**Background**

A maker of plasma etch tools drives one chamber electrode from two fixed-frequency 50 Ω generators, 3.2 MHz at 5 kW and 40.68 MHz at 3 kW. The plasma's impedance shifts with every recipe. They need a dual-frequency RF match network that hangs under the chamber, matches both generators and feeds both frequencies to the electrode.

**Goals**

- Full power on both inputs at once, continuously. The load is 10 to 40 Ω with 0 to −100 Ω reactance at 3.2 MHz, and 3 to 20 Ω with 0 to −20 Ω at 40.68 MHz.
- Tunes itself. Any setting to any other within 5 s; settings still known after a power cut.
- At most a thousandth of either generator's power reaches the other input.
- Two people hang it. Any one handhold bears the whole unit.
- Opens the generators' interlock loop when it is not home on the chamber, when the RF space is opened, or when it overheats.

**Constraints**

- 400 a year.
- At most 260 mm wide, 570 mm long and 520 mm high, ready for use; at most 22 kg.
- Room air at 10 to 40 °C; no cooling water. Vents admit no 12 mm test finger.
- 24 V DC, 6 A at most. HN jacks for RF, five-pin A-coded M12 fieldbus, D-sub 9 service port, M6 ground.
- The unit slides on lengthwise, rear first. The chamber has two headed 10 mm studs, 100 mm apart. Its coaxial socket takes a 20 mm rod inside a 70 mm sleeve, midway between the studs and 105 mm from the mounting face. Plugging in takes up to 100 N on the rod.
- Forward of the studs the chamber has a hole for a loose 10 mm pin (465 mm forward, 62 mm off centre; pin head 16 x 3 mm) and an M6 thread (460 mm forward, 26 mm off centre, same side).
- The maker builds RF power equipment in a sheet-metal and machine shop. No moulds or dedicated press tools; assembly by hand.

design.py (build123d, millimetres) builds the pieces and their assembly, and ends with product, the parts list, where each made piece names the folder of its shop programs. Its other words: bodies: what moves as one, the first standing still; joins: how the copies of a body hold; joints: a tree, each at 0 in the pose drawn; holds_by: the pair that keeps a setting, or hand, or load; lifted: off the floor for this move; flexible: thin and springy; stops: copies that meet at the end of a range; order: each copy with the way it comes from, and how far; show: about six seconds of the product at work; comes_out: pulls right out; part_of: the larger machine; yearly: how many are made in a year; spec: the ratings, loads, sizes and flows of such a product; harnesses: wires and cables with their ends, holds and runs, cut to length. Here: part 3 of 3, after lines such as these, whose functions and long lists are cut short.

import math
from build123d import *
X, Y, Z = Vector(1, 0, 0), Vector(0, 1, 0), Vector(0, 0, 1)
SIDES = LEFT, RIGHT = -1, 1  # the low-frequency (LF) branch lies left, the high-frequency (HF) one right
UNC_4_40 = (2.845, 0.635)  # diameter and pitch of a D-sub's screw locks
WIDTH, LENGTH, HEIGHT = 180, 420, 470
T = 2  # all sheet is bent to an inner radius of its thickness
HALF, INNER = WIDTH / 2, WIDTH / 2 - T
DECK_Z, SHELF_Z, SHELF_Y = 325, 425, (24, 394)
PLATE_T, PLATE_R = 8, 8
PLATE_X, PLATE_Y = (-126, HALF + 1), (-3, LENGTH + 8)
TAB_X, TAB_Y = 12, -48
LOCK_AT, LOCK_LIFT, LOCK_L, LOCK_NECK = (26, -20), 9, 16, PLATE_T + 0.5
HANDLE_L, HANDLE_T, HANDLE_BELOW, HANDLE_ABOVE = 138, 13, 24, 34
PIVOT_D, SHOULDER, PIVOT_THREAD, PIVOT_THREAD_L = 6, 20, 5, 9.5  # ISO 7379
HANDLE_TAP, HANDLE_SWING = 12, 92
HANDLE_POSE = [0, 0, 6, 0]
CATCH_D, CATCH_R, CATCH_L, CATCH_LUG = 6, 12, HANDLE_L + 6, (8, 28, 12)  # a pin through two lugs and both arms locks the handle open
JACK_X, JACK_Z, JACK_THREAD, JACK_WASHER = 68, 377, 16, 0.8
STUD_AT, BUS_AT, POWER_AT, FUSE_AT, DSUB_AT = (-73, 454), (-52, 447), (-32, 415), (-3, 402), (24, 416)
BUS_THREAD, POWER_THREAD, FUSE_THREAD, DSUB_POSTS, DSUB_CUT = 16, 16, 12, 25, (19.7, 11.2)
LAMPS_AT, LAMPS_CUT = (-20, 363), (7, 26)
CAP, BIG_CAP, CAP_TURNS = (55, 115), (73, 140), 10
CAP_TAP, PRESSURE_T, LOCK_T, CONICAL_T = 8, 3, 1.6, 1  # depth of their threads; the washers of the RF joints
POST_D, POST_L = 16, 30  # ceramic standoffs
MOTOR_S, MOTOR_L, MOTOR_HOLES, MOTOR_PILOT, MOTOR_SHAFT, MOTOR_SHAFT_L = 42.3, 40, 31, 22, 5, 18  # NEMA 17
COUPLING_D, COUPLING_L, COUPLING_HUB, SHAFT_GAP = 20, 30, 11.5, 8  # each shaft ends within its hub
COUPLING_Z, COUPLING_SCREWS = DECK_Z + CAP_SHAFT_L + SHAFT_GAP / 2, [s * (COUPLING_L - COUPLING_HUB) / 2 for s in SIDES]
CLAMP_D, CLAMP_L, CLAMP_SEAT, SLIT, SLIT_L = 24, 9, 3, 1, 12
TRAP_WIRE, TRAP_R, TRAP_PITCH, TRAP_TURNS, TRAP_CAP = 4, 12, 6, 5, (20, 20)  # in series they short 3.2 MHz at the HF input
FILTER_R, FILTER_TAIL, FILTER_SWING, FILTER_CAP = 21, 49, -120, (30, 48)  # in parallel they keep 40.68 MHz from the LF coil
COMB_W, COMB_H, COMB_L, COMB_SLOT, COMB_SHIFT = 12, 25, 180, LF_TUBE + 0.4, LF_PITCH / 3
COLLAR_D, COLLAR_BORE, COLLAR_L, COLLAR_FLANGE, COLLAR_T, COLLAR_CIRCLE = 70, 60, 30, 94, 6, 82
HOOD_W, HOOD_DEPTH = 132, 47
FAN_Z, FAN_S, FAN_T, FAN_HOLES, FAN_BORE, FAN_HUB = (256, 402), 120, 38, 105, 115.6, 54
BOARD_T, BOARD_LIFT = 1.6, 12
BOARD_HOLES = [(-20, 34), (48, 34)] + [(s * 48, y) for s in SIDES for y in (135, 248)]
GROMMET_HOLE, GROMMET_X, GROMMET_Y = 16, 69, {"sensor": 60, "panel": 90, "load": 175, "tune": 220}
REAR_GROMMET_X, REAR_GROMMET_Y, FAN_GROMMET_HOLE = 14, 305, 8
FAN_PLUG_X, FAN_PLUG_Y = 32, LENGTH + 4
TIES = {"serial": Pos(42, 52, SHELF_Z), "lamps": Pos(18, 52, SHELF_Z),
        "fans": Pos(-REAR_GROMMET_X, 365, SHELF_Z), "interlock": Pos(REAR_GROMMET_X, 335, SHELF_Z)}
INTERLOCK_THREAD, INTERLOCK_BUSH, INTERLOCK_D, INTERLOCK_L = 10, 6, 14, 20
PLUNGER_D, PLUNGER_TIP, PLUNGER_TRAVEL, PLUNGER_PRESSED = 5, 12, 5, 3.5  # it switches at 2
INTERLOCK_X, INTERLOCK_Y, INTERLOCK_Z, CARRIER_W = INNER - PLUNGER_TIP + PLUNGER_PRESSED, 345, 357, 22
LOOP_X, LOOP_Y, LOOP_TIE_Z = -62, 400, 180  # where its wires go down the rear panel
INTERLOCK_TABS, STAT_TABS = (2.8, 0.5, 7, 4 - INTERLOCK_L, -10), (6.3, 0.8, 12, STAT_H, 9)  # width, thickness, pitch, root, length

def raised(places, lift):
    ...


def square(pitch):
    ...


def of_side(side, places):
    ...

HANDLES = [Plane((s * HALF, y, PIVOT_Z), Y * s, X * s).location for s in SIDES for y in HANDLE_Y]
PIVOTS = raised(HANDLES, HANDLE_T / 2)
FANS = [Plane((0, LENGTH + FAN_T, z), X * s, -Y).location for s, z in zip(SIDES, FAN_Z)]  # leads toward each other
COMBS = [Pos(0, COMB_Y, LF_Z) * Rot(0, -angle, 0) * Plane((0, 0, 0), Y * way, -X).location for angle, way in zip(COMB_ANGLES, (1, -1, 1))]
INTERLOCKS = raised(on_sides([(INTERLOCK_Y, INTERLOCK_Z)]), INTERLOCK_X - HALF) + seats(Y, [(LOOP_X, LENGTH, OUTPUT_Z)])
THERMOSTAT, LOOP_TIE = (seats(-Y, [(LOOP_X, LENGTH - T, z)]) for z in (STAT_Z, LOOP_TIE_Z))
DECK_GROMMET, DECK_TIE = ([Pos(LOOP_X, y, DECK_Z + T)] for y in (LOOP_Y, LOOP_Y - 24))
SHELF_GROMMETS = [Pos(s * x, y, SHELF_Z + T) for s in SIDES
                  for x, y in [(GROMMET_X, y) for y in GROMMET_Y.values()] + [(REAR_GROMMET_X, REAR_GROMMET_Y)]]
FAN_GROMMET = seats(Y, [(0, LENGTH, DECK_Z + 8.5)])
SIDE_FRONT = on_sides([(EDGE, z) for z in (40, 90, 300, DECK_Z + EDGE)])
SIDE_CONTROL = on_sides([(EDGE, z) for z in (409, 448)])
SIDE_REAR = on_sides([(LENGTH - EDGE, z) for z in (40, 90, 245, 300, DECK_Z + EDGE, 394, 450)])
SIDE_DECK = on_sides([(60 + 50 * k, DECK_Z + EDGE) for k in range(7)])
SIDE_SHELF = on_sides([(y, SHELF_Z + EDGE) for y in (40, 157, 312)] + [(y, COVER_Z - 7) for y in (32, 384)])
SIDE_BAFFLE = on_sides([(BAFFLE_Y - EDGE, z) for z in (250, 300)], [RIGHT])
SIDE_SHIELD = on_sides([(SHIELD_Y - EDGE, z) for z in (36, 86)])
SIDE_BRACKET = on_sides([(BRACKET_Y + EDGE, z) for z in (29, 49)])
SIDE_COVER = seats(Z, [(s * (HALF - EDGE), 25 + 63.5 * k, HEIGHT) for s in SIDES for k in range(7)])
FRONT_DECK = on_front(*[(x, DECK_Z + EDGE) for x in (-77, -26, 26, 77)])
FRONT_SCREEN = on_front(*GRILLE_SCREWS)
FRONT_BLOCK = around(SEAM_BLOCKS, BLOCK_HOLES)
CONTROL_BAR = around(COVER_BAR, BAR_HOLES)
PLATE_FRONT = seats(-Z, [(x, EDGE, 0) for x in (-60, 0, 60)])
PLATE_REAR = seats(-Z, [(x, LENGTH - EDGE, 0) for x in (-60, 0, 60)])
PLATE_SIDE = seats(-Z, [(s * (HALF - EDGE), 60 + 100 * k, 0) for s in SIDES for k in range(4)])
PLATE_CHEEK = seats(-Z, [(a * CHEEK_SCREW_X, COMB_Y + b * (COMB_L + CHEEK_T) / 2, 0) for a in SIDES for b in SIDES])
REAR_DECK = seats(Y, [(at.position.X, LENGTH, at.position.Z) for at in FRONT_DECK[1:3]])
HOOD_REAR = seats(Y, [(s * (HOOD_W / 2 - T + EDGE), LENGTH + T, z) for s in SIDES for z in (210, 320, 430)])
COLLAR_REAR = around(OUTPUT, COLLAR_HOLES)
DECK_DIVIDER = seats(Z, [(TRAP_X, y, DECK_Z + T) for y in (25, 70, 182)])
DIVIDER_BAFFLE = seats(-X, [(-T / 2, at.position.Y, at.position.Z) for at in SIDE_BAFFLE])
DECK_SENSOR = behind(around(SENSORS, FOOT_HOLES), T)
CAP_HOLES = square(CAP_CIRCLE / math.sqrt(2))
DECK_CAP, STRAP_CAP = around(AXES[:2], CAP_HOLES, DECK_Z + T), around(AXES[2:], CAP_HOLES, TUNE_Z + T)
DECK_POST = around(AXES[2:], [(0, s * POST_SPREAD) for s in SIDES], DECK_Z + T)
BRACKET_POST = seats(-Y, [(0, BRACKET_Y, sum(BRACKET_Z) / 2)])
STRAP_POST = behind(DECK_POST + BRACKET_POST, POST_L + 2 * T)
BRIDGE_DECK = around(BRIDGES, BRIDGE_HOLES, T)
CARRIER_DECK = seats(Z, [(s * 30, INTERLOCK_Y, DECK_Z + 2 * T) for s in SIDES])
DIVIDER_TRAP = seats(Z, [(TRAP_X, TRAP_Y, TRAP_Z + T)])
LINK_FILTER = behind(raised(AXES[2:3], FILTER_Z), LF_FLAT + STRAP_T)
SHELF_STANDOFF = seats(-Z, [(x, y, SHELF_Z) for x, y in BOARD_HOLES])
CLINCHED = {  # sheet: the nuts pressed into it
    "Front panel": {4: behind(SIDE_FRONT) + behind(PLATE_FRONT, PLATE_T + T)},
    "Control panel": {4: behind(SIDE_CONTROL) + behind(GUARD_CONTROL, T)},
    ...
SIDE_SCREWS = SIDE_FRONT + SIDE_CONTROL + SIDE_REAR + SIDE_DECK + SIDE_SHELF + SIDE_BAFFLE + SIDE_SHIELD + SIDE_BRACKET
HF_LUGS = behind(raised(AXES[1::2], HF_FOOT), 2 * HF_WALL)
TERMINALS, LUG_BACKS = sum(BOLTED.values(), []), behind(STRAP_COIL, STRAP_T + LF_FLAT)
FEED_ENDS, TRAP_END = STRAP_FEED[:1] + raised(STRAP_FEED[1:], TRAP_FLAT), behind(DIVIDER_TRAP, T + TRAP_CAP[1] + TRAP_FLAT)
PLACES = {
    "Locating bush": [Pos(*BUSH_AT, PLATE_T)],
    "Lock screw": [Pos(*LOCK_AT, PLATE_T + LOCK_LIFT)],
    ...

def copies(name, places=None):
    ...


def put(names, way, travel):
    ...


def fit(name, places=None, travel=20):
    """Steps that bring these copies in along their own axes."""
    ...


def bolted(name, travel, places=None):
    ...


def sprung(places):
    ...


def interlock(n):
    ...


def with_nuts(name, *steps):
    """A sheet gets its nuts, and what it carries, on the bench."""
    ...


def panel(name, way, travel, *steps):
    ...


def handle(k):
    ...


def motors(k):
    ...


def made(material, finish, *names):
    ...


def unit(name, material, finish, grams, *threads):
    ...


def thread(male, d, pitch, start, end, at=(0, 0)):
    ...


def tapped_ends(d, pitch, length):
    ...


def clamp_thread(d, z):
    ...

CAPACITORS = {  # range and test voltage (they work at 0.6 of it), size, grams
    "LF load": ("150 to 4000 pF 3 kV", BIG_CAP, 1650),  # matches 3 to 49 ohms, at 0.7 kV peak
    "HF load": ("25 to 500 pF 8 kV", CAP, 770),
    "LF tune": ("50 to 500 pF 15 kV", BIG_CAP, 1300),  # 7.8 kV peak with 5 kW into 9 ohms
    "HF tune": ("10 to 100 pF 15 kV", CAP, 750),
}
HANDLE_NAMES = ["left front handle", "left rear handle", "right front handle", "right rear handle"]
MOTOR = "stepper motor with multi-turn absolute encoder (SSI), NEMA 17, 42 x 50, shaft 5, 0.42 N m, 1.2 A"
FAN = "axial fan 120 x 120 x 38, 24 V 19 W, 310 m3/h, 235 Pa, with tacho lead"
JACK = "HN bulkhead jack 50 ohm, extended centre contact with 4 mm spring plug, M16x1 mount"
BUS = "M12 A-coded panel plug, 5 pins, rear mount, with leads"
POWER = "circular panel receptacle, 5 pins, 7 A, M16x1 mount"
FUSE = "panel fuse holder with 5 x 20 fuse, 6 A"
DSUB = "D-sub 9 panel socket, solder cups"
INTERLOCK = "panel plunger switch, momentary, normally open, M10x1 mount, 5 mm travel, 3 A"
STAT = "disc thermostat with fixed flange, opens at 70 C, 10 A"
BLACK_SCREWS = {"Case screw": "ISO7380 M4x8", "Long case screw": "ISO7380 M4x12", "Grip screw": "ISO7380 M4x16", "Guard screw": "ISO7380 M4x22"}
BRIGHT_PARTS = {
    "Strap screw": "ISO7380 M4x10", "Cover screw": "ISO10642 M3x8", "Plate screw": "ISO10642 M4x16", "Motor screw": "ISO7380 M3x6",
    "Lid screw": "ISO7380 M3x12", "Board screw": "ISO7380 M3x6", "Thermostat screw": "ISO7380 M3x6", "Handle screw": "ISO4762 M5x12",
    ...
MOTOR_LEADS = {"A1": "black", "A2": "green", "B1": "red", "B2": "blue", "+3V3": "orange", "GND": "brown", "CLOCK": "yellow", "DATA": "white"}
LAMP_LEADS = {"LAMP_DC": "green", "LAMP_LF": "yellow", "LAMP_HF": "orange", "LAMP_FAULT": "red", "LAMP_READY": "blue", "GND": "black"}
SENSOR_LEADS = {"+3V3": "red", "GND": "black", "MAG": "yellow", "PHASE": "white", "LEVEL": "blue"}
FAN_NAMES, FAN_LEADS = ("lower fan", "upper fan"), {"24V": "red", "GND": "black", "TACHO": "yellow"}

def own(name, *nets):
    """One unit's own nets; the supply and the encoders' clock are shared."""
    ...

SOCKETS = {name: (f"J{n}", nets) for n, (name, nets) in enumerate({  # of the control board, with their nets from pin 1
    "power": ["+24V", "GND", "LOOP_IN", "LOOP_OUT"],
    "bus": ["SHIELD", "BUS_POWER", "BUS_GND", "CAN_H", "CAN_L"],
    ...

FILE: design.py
SIGNAL, FAN_WIRE, MOTOR_WIRE, SUPPLY_WIRE = ("AWG26 PTFE", 0.05), ("AWG24", 0.8), ("AWG24 PTFE", 1.2), ("AWG18 PTFE", 3.5)  # size, amps
LOOP = [("LOOP_IN", "board.1", "right.1"), ("LOOP_A", "right.2", "left.1"), ("LOOP_B", "left.2", "heat.1"),
        ("LOOP_C", "heat.2", "dock.1"), ("LOOP_BACK", "dock.2", "board.2")]


def end(on, by, at, out, **more):
    return {"on": on, "by": by, "at": list(at), "out": list(out), **more}


def through_shelf(x, y):
    return [[x, y, SHELF_Z - 6], [x, y, SHELF_Z + 14]]


def listed(wires):
    return [[net, a, b, f"{size} {colour}", amps] for net, a, b, (size, amps), colour in wires]


def harness(name, ends, runs, wires, **holds):
    """Wires from these ends to the socket of that name, laid while the top and the left side are open."""
    plug = {"board": "Control board-1", "ref": SOCKETS[name][0], "keyed": "by length", "fitted_in_place": name == "fans"}
    if name in TIES:
        holds["tie"] = {"tie": "Shelf-1", "at": list(TIES[name].position - Z * 2), "along": list(Y)}
    return {"name": name, "after": "@Control panel", "ends": {"board": plug, **ends}, "holds": holds,
            "runs": [{"via": run, "cover": "twisted"} for run in runs], "wires": listed(wires)}


def pigtail(name, far_end, way, colours, pins=range(1, 9), heavy=0):
    wires = [(net, f"board.{n}", f"unit.{pin}", MOTOR_WIRE if n <= heavy else SIGNAL, colour)
             for n, (net, pin, colour) in enumerate(zip(SOCKETS[name][1], pins, colours), 1)]
    return harness(name, {"unit": far_end}, [["unit", *way, "board"]], wires)


def forked(name, ends, branches, fork, stem, wires):
    runs = [[key, length, "fork"] for key, length in zip(ends, branches)] + [["fork", *stem, "board"]]
    return harness(name, ends, runs, wires, fork={"at": list(fork), "along": list(Y)})


def sensor_harness(name, side):
    wires = [(f"{net}>{local}" if net != local else net, f"board.{pin}", f"unit.{pin}", SIGNAL, SENSOR_LEADS[local])
             for pin, (net, local) in enumerate(zip(SOCKETS[name][1], SENSOR_LEADS), 1)]
    run = ["unit", 80, *through_shelf(side * GROMMET_X, GROMMET_Y["sensor"]), "board"]
    return harness(name, {"unit": {"board": f"{name} board-1", "ref": "J1"}}, [run], wires)


def motor_harness(name, n, side):
    out = Y if "load" in name else -Y
    at = PLACES["Motor"][n - 1].position + out * MOTOR_S / 2 + Z * (MOTOR_L - 8)
    return pigtail(name, end(f"Motor-{n}", "lead", at, out, row=list(X), pitch=1.2),
                   [105, *through_shelf(side * GROMMET_X, GROMMET_Y[name[3:]])], MOTOR_LEADS.values(), heavy=4)


def tab_end(on, by, place, tabs):
    *_, pitch, root, length = tabs
    plane = Plane(place)
    return end(on, by, plane.origin + plane.z_dir * (root + length), plane.z_dir * math.copysign(1, length), row=list(plane.x_dir), pitch=pitch)


def fan_plug(side, way, **more):
    """One half of the plug pair at which a fan comes off, lying on the rear panel under the hood."""
    return end("Rear panel-1", "JST SM 3", (side * FAN_PLUG_X, FAN_PLUG_Y, DECK_Z), X * side * way, row=list(Z), keyed="by length", **more)


def fan_wires(name, start, first_pin=1):
    return [(net, f"{start}.{first_pin + k}", f"{name}.{1 + k}", FAN_WIRE, colour)
            for k, (net, colour) in enumerate(zip(own(name, *FAN_LEADS), FAN_LEADS.values()))]


def fan_lead(name, n, side):
    lead = end(f"Fan frame-{n}", "lead", (FANS[n - 1] * Pos(FAN_PLUG_X + 8, -FAN_S / 2, 3)).position, Z * -side, row=list(X), pitch=1.5)
    return {"name": name, "after": "@Control panel", "ends": {"lead": lead, name: fan_plug(side, 1, mates=f"fans.{name}")},
            "runs": [["lead", 48, name]], "wires": listed(fan_wires(name, "lead"))}


HARNESSES = [
    *[motor_harness(name, n, SIDES[(n - 1) % 2]) for n, name in enumerate(CAPACITORS, 1)],
    sensor_harness("LF sensor", LEFT), sensor_harness("HF sensor", RIGHT),
    pigtail("bus", end("Bus plug insert-1", "lead", (BUS_AT[0], 12, BUS_AT[1]), Y, row=list(X), pitch=1.2),
            [55], ("grey", "red", "black", "white", "blue")),
    pigtail("serial", end("Serial socket insert-1", "solder", (DSUB_AT[0], 8, DSUB_AT[1]), Y, row=list(X), pitch=2.77),
            [55, "tie", 120, *through_shelf(GROMMET_X, GROMMET_Y["panel"] + 2.5)], ("orange", "yellow", "black"), pins=(2, 3, 5)),
    pigtail("lamps", end("Lamp array-1", "lead", (LAMPS_AT[0], 10, LAMPS_AT[1]), Y, row=list(Z), pitch=2.5),
            [100, "tie", 135, *through_shelf(GROMMET_X, GROMMET_Y["panel"] - 2.5)], LAMP_LEADS.values()),
    forked("power", {"socket": end("Power socket-1", "solder", (POWER_AT[0], 16, POWER_AT[1]), Y, row=list(X), pitch=3),
                     "fuse": end("Fuse holder-1", "solder", (FUSE_AT[0], 32, FUSE_AT[1]), Y, row=list(X), pitch=6)},
           (55, 50), (-30, 66, 408), [110, *through_shelf(-GROMMET_X, GROMMET_Y["panel"])],
           [("+24V_IN", "socket.1", "fuse.1", SUPPLY_WIRE, "red"), ("+24V", "fuse.2", "board.1", SUPPLY_WIRE, "orange"),
            ("GND", "socket.2", "board.2", SUPPLY_WIRE, "black"), ("LOOP_IN", "socket.3", "board.3", ("AWG22 PTFE", 0.05), "white"),
            ("LOOP_OUT", "socket.4", "board.4", ("AWG22 PTFE", 0.05), "violet")]),
    forked("fans", {name: fan_plug(side, -1, fitted_in_place=True) for name, side in zip(FAN_NAMES, SIDES)},
           (27, 27), FAN_GROMMET[0].position + Y * 6, [131, "tie", 143, *through_shelf(-REAR_GROMMET_X, REAR_GROMMET_Y)],
           [wire for k, name in enumerate(FAN_NAMES) for wire in fan_wires(name, "board", 1 + k * len(FAN_LEADS))]),
    *[fan_lead(name, n, SIDES[n - 1]) for n, name in enumerate(FAN_NAMES, 1)],
    harness("interlock", {**{key: tab_end(f"Interlock terminals-{n}", "solder", INTERLOCKS[n - 1], INTERLOCK_TABS)
                             for n, key in enumerate(("left", "right", "dock"), 1)},
                          "heat": tab_end("Thermostat terminals-1", "spade 6.3", THERMOSTAT[0], STAT_TABS)},
            [["left", 60, "fork"], ["right", 60, "fork"], ["fork", 85, "tie", 118, *through_shelf(REAR_GROMMET_X, REAR_GROMMET_Y), "board"],
             ["fork", 95, "deck", 185, [LOOP_X, LOOP_Y, DECK_Z], "rear"], ["rear", 65, "heat"], ["rear", 95, "dock"]],
            [(*wire, SIGNAL, "violet") for wire in LOOP],
            fork={"at": [0, INTERLOCK_Y + 10, INTERLOCK_Z + 10], "along": list(Y)},
            deck={"tie": "Deck-1", "at": list(DECK_TIE[0].position + Z * 2), "along": list(Y)},
            rear={"tie": "Rear panel-1", "at": list(LOOP_TIE[0].position - Y * 2), "along": list(Z)}),
]

product = {
    "name": "Dual-frequency RF matching network",
    "yearly": 400,
    "part_of": "plasma etch tool",
    "pieces": {
        **made("aluminium 5052-H32", "aluminium", *CLINCHED, "Fan hood", "Motor bridge", "Switch carrier"),
        **made("aluminium 6061-T6", "aluminium", "Mounting plate", "Cover bar", "Seam block", "Input guard", "Sensor housing", "Sensor cover", "Output collar"),
        **made("aluminium 6061-T6", "#1b1c1f paint", "Handle base", "Handle arm", "Handle grip"),
        **made("copper ETP", "silver", "LF strap", "HF strap", "Output strap", "LF feed rod", "HF feed rod", "LF coil", "HF coil", "Trap coil",
               "Filter coil", "Filter link", "Coil post", "Output post", "Output rod"),
        **made("PTFE", "white plastic", "Feed bush", "Output insulator"),
        **made("PEI", "#c8902a plastic", "Coil cheek"),
        **made("PEEK", "#b8a888 plastic", "Centred comb", "Offset comb", "Insulating shaft"),
        **made("stainless steel 303", "stainless steel", "Locating bush"),
        **made("acetal (POM)", "black plastic", "Bush liner"),
        **made("FR4", "green plastic", "Control board", "LF sensor board", "HF sensor board"),
        **{f"{name} capacitor": unit(f"variable vacuum capacitor {rating}, {d} x {h}, tapped flange", "copper and ceramic", "silver", grams,
                                     thread(False, 6, 1, -h, CAP_TAP - h), *[thread(False, 4, 0.7, 0, -CAP_TAP, at) for at in CAP_HOLES])
           for name, (rating, (d, h), grams) in CAPACITORS.items()},
        **{f"{name} shaft": unit(f"variable vacuum capacitor {rating}, {d} x {h}, tapped flange", "stainless steel 303", "stainless steel", 7)
           for name, (rating, (d, h), _) in CAPACITORS.items()},
        "Trap capacitor": unit("mica RF capacitor 6800 pF 1 kV 10 A, 20 x 20, M4 both ends", "mica and epoxy", "#8a3a20 plastic", 16,
                               *tapped_ends(4, 0.7, TRAP_CAP[1])),
        "Filter capacitor": unit("ceramic RF capacitor 33 pF 15 kV 15 A, 30 x 48, M6 both ends", "ceramic", "white ceramic", 90,
                                 *tapped_ends(6, 1, FILTER_CAP[1])),
        "Ceramic standoff": unit("glazed steatite standoff 16 x 30, M4 both ends", "ceramic steatite", "white ceramic", 16, *tapped_ends(4, 0.7, POST_L)),
        "Contact ring": {**unit("louvred contact band 6 x 0.15, for a 70 mm plug", "beryllium copper", "silver", 1.5), "flexible": True},
        "Coupling": unit("Oldham coupling 20 x 30, clamp hubs, bores 5 and 6, 1.2 N m, offset to 1.5 mm", "aluminium", "aluminium", 19,
                         *[clamp_thread(COUPLING_D, z) for z in COUPLING_SCREWS]),
        "Shaft clamp": unit("slit clamp collar 10 x 24 x 9", "aluminium", "aluminium", 8, clamp_thread(CLAMP_D, 0)),
        "Motor": unit(MOTOR, "laminated steel", "black paint", 315, *[thread(False, 3, 0.5, 0, 4.5, at) for at in square(MOTOR_HOLES)]),
        "Motor shaft": unit(MOTOR, "stainless steel 303", "ground steel", 5),
        "Fan frame": unit(FAN, "pbt, glass-filled", "black plastic", 215),
        "Fan rotor": unit(FAN, "pbt, glass-filled", "dark grey plastic", 145),
        "RF jack shell": unit(JACK, "brass", "nickel", 85, thread(True, JACK_THREAD, 1, 0, -12), thread(True, 19.05, 1.27, 36, 24)),
        "RF jack dielectric": unit(JACK, "PTFE", "white plastic", 8),
        "RF jack contact": unit(JACK, "beryllium copper", "gold", 16),
        "RF jack band": {**unit(JACK, "beryllium copper", "gold", 0.07), "flexible": True},
        "RF jack washer": unit("toothed lock washer 16.3 x 24 x 0.8", "phosphor bronze", "nickel", 1.5),
        "Bus plug shell": unit(BUS, "brass", "nickel", 20, thread(True, BUS_THREAD, 1.5, -T, 7), thread(True, 12, 1, 17, 8)),
        "Bus plug insert": unit(BUS, "pa66", "#e0a018 plastic", 3),
        "Bus plug washer": unit("shim washer 16 x 25 x 1", "stainless steel 304", "stainless steel", 2),
        "Bus plug nut": unit("panel nut M16x1.5, 19 across flats", "brass", "nickel", 3, thread(False, BUS_THREAD, 1.5, 0, 3)),
        "Power socket": unit(POWER, "pa66", "black plastic", 9, thread(True, POWER_THREAD, 1, 0, -12)),
        "Power socket nut": unit("panel nut M16x1, 19 across flats", "brass", "nickel", 3, thread(False, POWER_THREAD, 1, 0, 3)),
        "Fuse holder": unit(FUSE, "pbt", "black plastic", 7, thread(True, FUSE_THREAD, 1, 0, -10), thread(False, 9.5, 1, 4, -6)),
        "Fuse cap": unit(FUSE, "pbt", "light grey plastic", 2, thread(True, 9.5, 1, 2, -6)),
        "Fuse holder nut": unit("panel nut M12x1, 15 across flats", "brass", "nickel", 2, thread(False, FUSE_THREAD, 1, 0, 3)),
        "Serial socket shell": unit(DSUB, "steel", "nickel", 4),
        "Serial socket insert": unit(DSUB, "pbt", "black plastic", 3),
        "Jack post": unit("D-sub jack post 4-40 UNC, 5 high, stud M3 x 6", "brass", "nickel", 1.2,
                          thread(True, 3, 0.5, 0, -6), thread(False, *UNC_4_40, 5, 1)),
        "Lamp array": unit("LED array, 5 lamps, common cathode, 4 mA each, 0.04 W, snap-in, with leads", "PC", "#8a9a70 plastic", 4),
        # Each rotor is set with a screwdriver through the panel, and is drawn as one with its case
        "Address switch": unit("rotary code switch, BCD, right-angle, 10 x 10", "pbt", "dark grey plastic", 1),
        "Status lamp": unit("two-level LED indicator 3 mm, green, right-angle", "PC", "#d8e4d0 plastic", 0.6),
        "Interlock switch": unit(INTERLOCK, "pbt", "black plastic", 5, thread(True, INTERLOCK_THREAD, 1, INTERLOCK_BUSH, -T)),
        "Interlock terminals": unit(INTERLOCK, "brass", "silver-plated", 0.2),
        "Interlock plunger": unit(INTERLOCK, "acetal (POM)", "white plastic", 0.6),
        "Switch nut": unit("panel nut M10x1, 13 across flats", "brass", "nickel", 1.5, thread(False, INTERLOCK_THREAD, 1, 0, 2.5)),
        "Thermostat": unit(STAT, "phenolic", "black plastic", 2.4),
        "Thermostat cap": unit(STAT, "aluminium", "aluminium", 1.2),
        "Thermostat terminals": unit(STAT, "brass", "tin", 0.8),
        "Grommet": {**unit("snap bushing for a 16 mm hole, 2 mm panel", "pa66", "black plastic", 0.5), "flexible": True},
        "Fan grommet": {**unit("snap bushing for an 8 mm hole, 2 mm panel", "pa66", "black plastic", 0.2), "flexible": True},
        "Board standoff": unit("hexagon board pillar M3 x 12, tapped through", "brass", "brass", 2.1,
                               thread(False, 3, 0.5, 0, 6), thread(False, 3, 0.5, BOARD_LIFT, 6)),
        "Screen spacer": unit("aluminium round spacer M4 x 5, plain, outside 8", "aluminium", "aluminium", 0.5),
        "Pivot screw": unit("shoulder screw 6 x 20, M5, ISO 7379, 12.9", "alloy steel 12.9", "blackened steel", 8.2,
                            thread(True, PIVOT_THREAD, 0.8, -2.4, -PIVOT_THREAD_L)),
        "Handle pin": unit("ball detent pin 6 x 144, hardened, with pull ring", "stainless steel 17-4PH", "stainless steel", 37),
        "Lock screw": unit("captive socket cap screw M6 x 16, waisted shank", "stainless steel 304", "stainless steel", 5.5,
                           thread(True, 6, 1, -LOCK_NECK, -LOCK_L)),
        "Comb screw": unit("PEEK socket cap screw M5 x 16", "PEEK", "#b8a888 plastic", 0.7, thread(True, 5, 0.8, 0, -16)),
        "Pressure washer": unit("heavy washer M6, DIN 7349, 6.4 x 17 x 3", "stainless steel 304", "stainless steel", 4.6),
        # Conical, toothed, lock and wave washers are drawn as flat rings
        "Conical washer": unit("conical spring washer M4, DIN 6796, 4.3 x 9 x 1", "stainless steel 316", "stainless steel", 0.4),
        "Lock washer": unit("spring lock washer M6, DIN 7980, square section, 6.1 x 9.9 x 1.6", "stainless spring steel 301", "stainless steel", 0.6),
        **{name: {"bought": size, "finish": "blackened steel"} for name, size in BLACK_SCREWS.items()},
        **{name: {"bought": size, "finish": "stainless steel"} for name, size in BRIGHT_PARTS.items()},
    },
    "bodies": {
        "case": ["Mounting plate-1"],
        **{name: [f"Motor shaft-{n}", f"Coupling-{n}", f"Coupling screw-{n}", f"Coupling screw-{n + 4}", f"{name} shaft-1"]
           + ([f"Insulating shaft-{n - 2}", f"Shaft clamp-{n - 2}", f"Clamp screw-{n - 2}"] if "tune" in name else [])
           for n, name in enumerate(CAPACITORS, 1)},
        **{name: [f"Handle grip-{n}"] + [f"{piece}-{2 * n - k}" for piece in ("Handle arm", "Grip screw") for k in (0, 1)]
           for n, name in enumerate(HANDLE_NAMES, 1)},
        **{f"fan {n}": [f"Fan rotor-{n}"] for n in (1, 2)},
        "lock": ["Lock screw-1"],
        "dock": ["Interlock plunger-3"],
    },
    "joins": [  # pivot and grip screws also get threadlocker, which is not listed
        *[[nut, f"{name}-1", "press"] for name, nuts in CLINCHED.items() for d, places in nuts.items() for nut in copies(f"Clinch nut M{d}", places)],
        *[[grommet, "Shelf-1", "snap"] for grommet in copies("Grommet", SHELF_GROMMETS)],
        [*copies("Grommet", DECK_GROMMET), "Deck-1", "snap"],
        ["Fan grommet-1", "Rear panel-1", "snap"],
        ["Ground stud-1", "Control panel-1", "press"],  # a self-clinching stud; its flush head behind the sheet is not drawn
        ["Lamp array-1", "Front panel-1", "snap"],
        *[[pin, f"Handle base-{n}", "snap"] for n, pin in enumerate(copies("Handle pin"), 1)],  # its ball keeps it from sliding out
        ["Bus plug insert-1", "Bus plug shell-1", "press"],  # as sold
        ["Serial socket insert-1", "Serial socket shell-1", "crimp"],  # as sold
        ["Locating bush-1", "Mounting plate-1", "press"],
        ["Bush liner-1", "Locating bush-1", "press"],
        *[[f"Coupling-{n}", shaft, "clamp"] for n, name in enumerate(CAPACITORS, 1)
          for shaft in (f"Motor shaft-{n}", f"Insulating shaft-{n - 2}" if "tune" in name else f"{name} shaft-1")],
        *[[*pair, "clamp"] for n, name in enumerate(("LF tune", "HF tune"), 1)
          for pair in ((f"Shaft clamp-{n}", f"Insulating shaft-{n}"), (f"Insulating shaft-{n}", f"{name} shaft-1"))],
        *[[part, "Control board-1", "solder"] for part in copies("Address switch") + copies("Status lamp")],
    ],
    "joints": [
        *[{"name": name, "type": "hinge", "on": "case", "moves": name, "at": list(at.position), "axis": [0, 0, 1],
           "range": [-180 * CAP_TURNS, 180 * CAP_TURNS]}  # between the capacitor's own stops
          for name, at in zip(CAPACITORS, PLACES["Motor"])],
        *[{"name": name, "type": "hinge", "on": "case", "moves": name, "at": list(at.position), "axis": list(Plane(at).x_dir),
           "range": [-pose, HANDLE_SWING - pose], "holds_by": [f"Wave washer-{2 * n}", f"Handle arm-{2 * n}"]}
          for n, (name, at, pose) in enumerate(zip(HANDLE_NAMES, PIVOTS, HANDLE_POSE), 1)],
        *[{"name": f"fan {n}", "type": "hinge", "on": "case", "moves": f"fan {n}", "at": list(at.position), "axis": [0, -1, 0]}
          for n, at in enumerate(FANS, 1)],
        # The chamber presses it in as the output comes home
        {"name": "dock", "type": "slide", "on": "case", "moves": "dock", "at": list(INTERLOCKS[2].position), "axis": list(-Y), "range": [0, PLUNGER_TRAVEL]},
        # On the chamber it is screwed home into a thread there
        {"name": "lock", "type": "screw", "on": "case", "moves": "lock", "at": [*LOCK_AT, PLATE_T], "axis": [0, 0, -1], "pitch": 1,
         "range": [-360 * PLATE_T, 360 * LOCK_LIFT], "comes_out": True, "lifted": True},
    ],
    "stops": [stop for n, (name, pose) in enumerate(zip(HANDLE_NAMES, HANDLE_POSE), 1) for stop in (
        {"joint": name, "at": -pose, "between": [f"Handle grip-{n}", "Left panel-1" if "left" in name else "Right panel-1"]},
        {"joint": name, "at": HANDLE_SWING - pose, "between": [f"Handle arm-{2 * n}", f"Handle base-{n}"]})]
    + [{"joint": "lock", "at": 360 * LOCK_LIFT, "between": ["Lock screw-1", "Mounting plate-1"]}]
    + [{"joint": "dock", "at": at, "between": ["Interlock plunger-3", "Interlock switch-3"]} for at in (0, PLUNGER_TRAVEL)],
    "order": [
        {"put": ["Mounting plate-1"]},
        *fit("Locating bush"), put("Bush liner-1", -Z, 40), *fit("Lock screw"),
        {"group": "LF coil", "steps": [
            {"put": ["LF coil-1"]},
            *[{"put": [comb], "path": [list(Plane(at).z_dir * -10), list(Y * (COMB_L + 20))]}
              for comb, at in zip(copies("Centred comb") + copies("Offset comb"), COMBS)],
            *fit("Coil cheek"), *fit("Comb screw", travel=25)]},
        put("@LF coil", Z, 30), *fit("Plate screw", PLATE_CHEEK),
        *panel("Front panel", Z, 30, *fit("Screen spacer"), *panel("Inner screen", Y, 20),
               *fit("Long case screw", FRONT_SCREEN)),
        *fit("Plate screw", PLATE_FRONT),
        *panel("Deck", Z, 340, *fit("Grommet", DECK_GROMMET),
               *panel("Divider", -Z, 20, *panel("Baffle", X, 20), *fit("Case screw", DIVIDER_BAFFLE), *fit("Trap capacitor"), *sprung(DIVIDER_TRAP)),
               *fit("Case screw", DECK_DIVIDER),
               *[put(f"{name} capacitor-1, {name} shaft-1", -Z, 150) for name in ("LF load", "HF load")], *sprung(DECK_CAP),
               {"group": "tune capacitors", "steps": [
                   {"put": ["Output strap-1"]}, put(copies("Ceramic standoff")[:4], Z, 20), *sprung(STRAP_POST[:4]),
                   *[put(f"{name} capacitor-1, {name} shaft-1", -Z, 30) for name in ("LF tune", "HF tune")], *sprung(STRAP_CAP),
                   *fit("Insulating shaft"), *fit("Shaft clamp", travel=50), *fit("Clamp screw")]},
               put("@tune capacitors", -Z, 60), *fit("Case screw", DECK_POST),
               *fit("Coupling"), *fit("Coupling screw", PLACES["Coupling screw"][:4]),
               *motors(0), *motors(1), *fit("Case screw", BRIDGE_DECK), *fit("Coupling screw", PLACES["Coupling screw"][4:]),
               {"group": "side switches", "steps": [{"put": ["Switch carrier-1"]}, *interlock(1), *interlock(2)]},
               put("@side switches", Z, 40), *fit("Case screw", CARRIER_DECK),
               *fit("Feed bush"), *fit("Sensor housing"), *fit("Case screw", DECK_SENSOR), put("LF feed rod-1, HF feed rod-1", -Z, 70),
               put("LF strap-1, HF strap-1", -Z, 20), *bolted("LF load bolt", 14), put("Trap coil-1", -Z, 20), *sprung(TRAP_END),
               put("Coil post-1", -Z, 20), put("HF coil-1", -Z, 60), *bolted("Terminal bolt", 16, HF_LUGS[1:]), *bolted("HF post bolt", 46),
               {"group": "filter", "steps": [{"put": ["Filter coil-1"]}, put("Filter capacitor-1", -X, 40), *fit("Filter stud"), put("Coil post-2", Z, 45)]},
               put("@filter", -Z, 20)),
        put("Lamp array-1, Seam block-1, Seam block-2", Y, 10), *fit("Case screw", FRONT_DECK + FRONT_BLOCK[::2]),
        put("Filter link-1", -X, 50), *bolted("Terminal bolt", 16, LINK_FILTER),
        *[{"put": [copy], "path": [list(way * 22), list(X * -60)]}
          for copy, way in zip(copies("Pressure washer", LUG_BACKS) + copies("Terminal nut"), (Y, -Z) * 2)], *bolted("Lug bolt", 22),
        # The feed rods are still loose as the jacks plug into them
        put("RF jack washer-1, RF jack washer-2", -Y, 5),
        *[put(f"RF jack shell-{n}, RF jack dielectric-{n}, RF jack contact-{n}, RF jack band-{n}", -Y, 70) for n in (1, 2)], *sprung(FEED_ENDS),
        *fit("LF sensor board"), *fit("HF sensor board"), *fit("Sensor cover"), *fit("Lid screw"),
        *panel("Rear panel", Y, 60, *fit("Fan grommet"), *interlock(3),
               put("Thermostat-1, Thermostat cap-1, Thermostat terminals-1", -Y, 30), *fit("Thermostat screw")),
        *fit("Plate screw", PLATE_REAR), *fit("Case screw", REAR_DECK),
        *[put(f"Fan frame-{n}, Fan rotor-{n}", Y, 20) for n in (1, 2)], *fit("Fan screw", travel=50),
        *bolted("Output bolt", 63), *fit("Output post", travel=60),
        put("Output insulator-1", Y, 40), *fit("Output collar", travel=40), *fit("Long case screw", raised(COLLAR_REAR, COLLAR_T)),
        *fit("Output rod", travel=40), *fit("Contact ring"),
        *panel("Right panel", X, 40), *fit("Plate screw", of_side(RIGHT, PLATE_SIDE)),
        *fit("Case screw", of_side(RIGHT, SIDE_FRONT + SIDE_REAR + SIDE_DECK + SIDE_BAFFLE)),
        with_nuts("Coil shield"), {"put": ["@Coil shield"], "path": [[0, 20, 0], [-220, 0, 0]]}, *fit("Case screw", of_side(RIGHT, SIDE_SHIELD)),
        *panel("Output bracket", -X, 220, put("Ceramic standoff-5", Y, 20), *fit("Case screw", BRACKET_POST)),
        *fit("Case screw", of_side(RIGHT, SIDE_BRACKET)), *sprung(STRAP_POST[4:]),

        *panel("Shelf", -X, 190, *fit("Grommet", SHELF_GROMMETS), *fit("Board standoff"), *fit("Board screw", SHELF_STANDOFF),
               {"group": "controller", "steps": [{"put": ["Control board-1"]}, *fit("Address switch"), *fit("Status lamp")]},
               put("@controller", Z, 40), *fit("Board screw", PLACES["Board screw"][len(BOARD_HOLES):])),
        *fit("Case screw", of_side(RIGHT, SIDE_SHELF)),
        *panel("Control panel", -Y, 50,
               put("Ground stud-1", Y, 20), *[put(f"{name}-{n}", -Y, 20) for n in (1, 2) for name in ("Ground washer", "Ground nut")],
               put("Bus plug shell-1, Bus plug insert-1", Y, 25), put("Bus plug washer-1", -Y, 20), *fit("Bus plug nut"),
               *fit("Power socket"), *fit("Power socket nut"), put("Fuse holder-1, Fuse cap-1", -Y, 40), *fit("Fuse holder nut", travel=35),
               put("Serial socket shell-1, Serial socket insert-1", -Y, 20), *fit("Jack post"), *fit("Jack post nut"),
               put("Cover bar-1", Y, 40), *fit("Case screw", CONTROL_BAR)),
        *fit("Case screw", FRONT_BLOCK[1::2] + of_side(RIGHT, SIDE_CONTROL)),
        *fit("Input guard", travel=40), *fit("Guard screw", travel=25),
        *panel("Top cover", Y, 430), *fit("Cover screw", of_side(RIGHT, SIDE_COVER)),
        put("Fan hood-1", Y, 50), *fit("Case screw", HOOD_REAR),
        *panel("Left panel", -X, 60), *fit("Plate screw", of_side(LEFT, PLATE_SIDE)),
        *fit("Case screw", of_side(LEFT, SIDE_SCREWS)), *fit("Cover screw", of_side(LEFT, SIDE_COVER)),
        *[step for k in range(len(HANDLES)) for step in handle(k)], *fit("Handle screw"),
    ],
    "harnesses": HARNESSES,
    "show": [
        {"move": {name: HANDLE_SWING - pose for name, pose in zip(HANDLE_NAMES, HANDLE_POSE)}, "seconds": 1.2},
        {"move": {name: -pose for name, pose in zip(HANDLE_NAMES, HANDLE_POSE)}, "seconds": 1},
        {"move": {"dock": PLUNGER_PRESSED}, "seconds": 0.3},
        {"light": True, "seconds": 0.5},
        {"move": {"fan 1": 3600, "fan 2": 3600, "LF load": 720, "HF load": -540, "LF tune": -360, "HF tune": 900}, "seconds": 3.5, "steady": True},
    ],
    "spec": {
        "size": [HALF + HANDLE_T + CATCH_LUG[2] - PLATE_X[0], LENGTH + HOOD_DEPTH - TAB_Y, HEIGHT], "grams": 20000,
        "volts": 24, "watts": 85,  # the supply alone; 8 kW of RF pass through and leave up to 750 W
        "mates": [["RF jack shell-1", "HN jack 3/4-20"], ["RF jack shell-2", "HN jack 3/4-20"], ["Bus plug shell-1", "M12x1"], ["Ground stud-1", "M6"],
                  ["Serial socket shell-1", "D-sub 9"], ["Output collar-1", "coaxial output 70/20"]],
        "loads": [{"on": "Output rod-1", "newtons": 100, "way": list(-Y)},  # plugging onto the chamber
                  *[{"joint": name, "newtons": 200} for name in HANDLE_NAMES]],  # the whole weight on one handle
        "work": [{"drive": name, "by": "motor", "out": name, "travel": 360 * CAP_TURNS, "newtons": 200, "rated": 420} for name in CAPACITORS],
    },
}
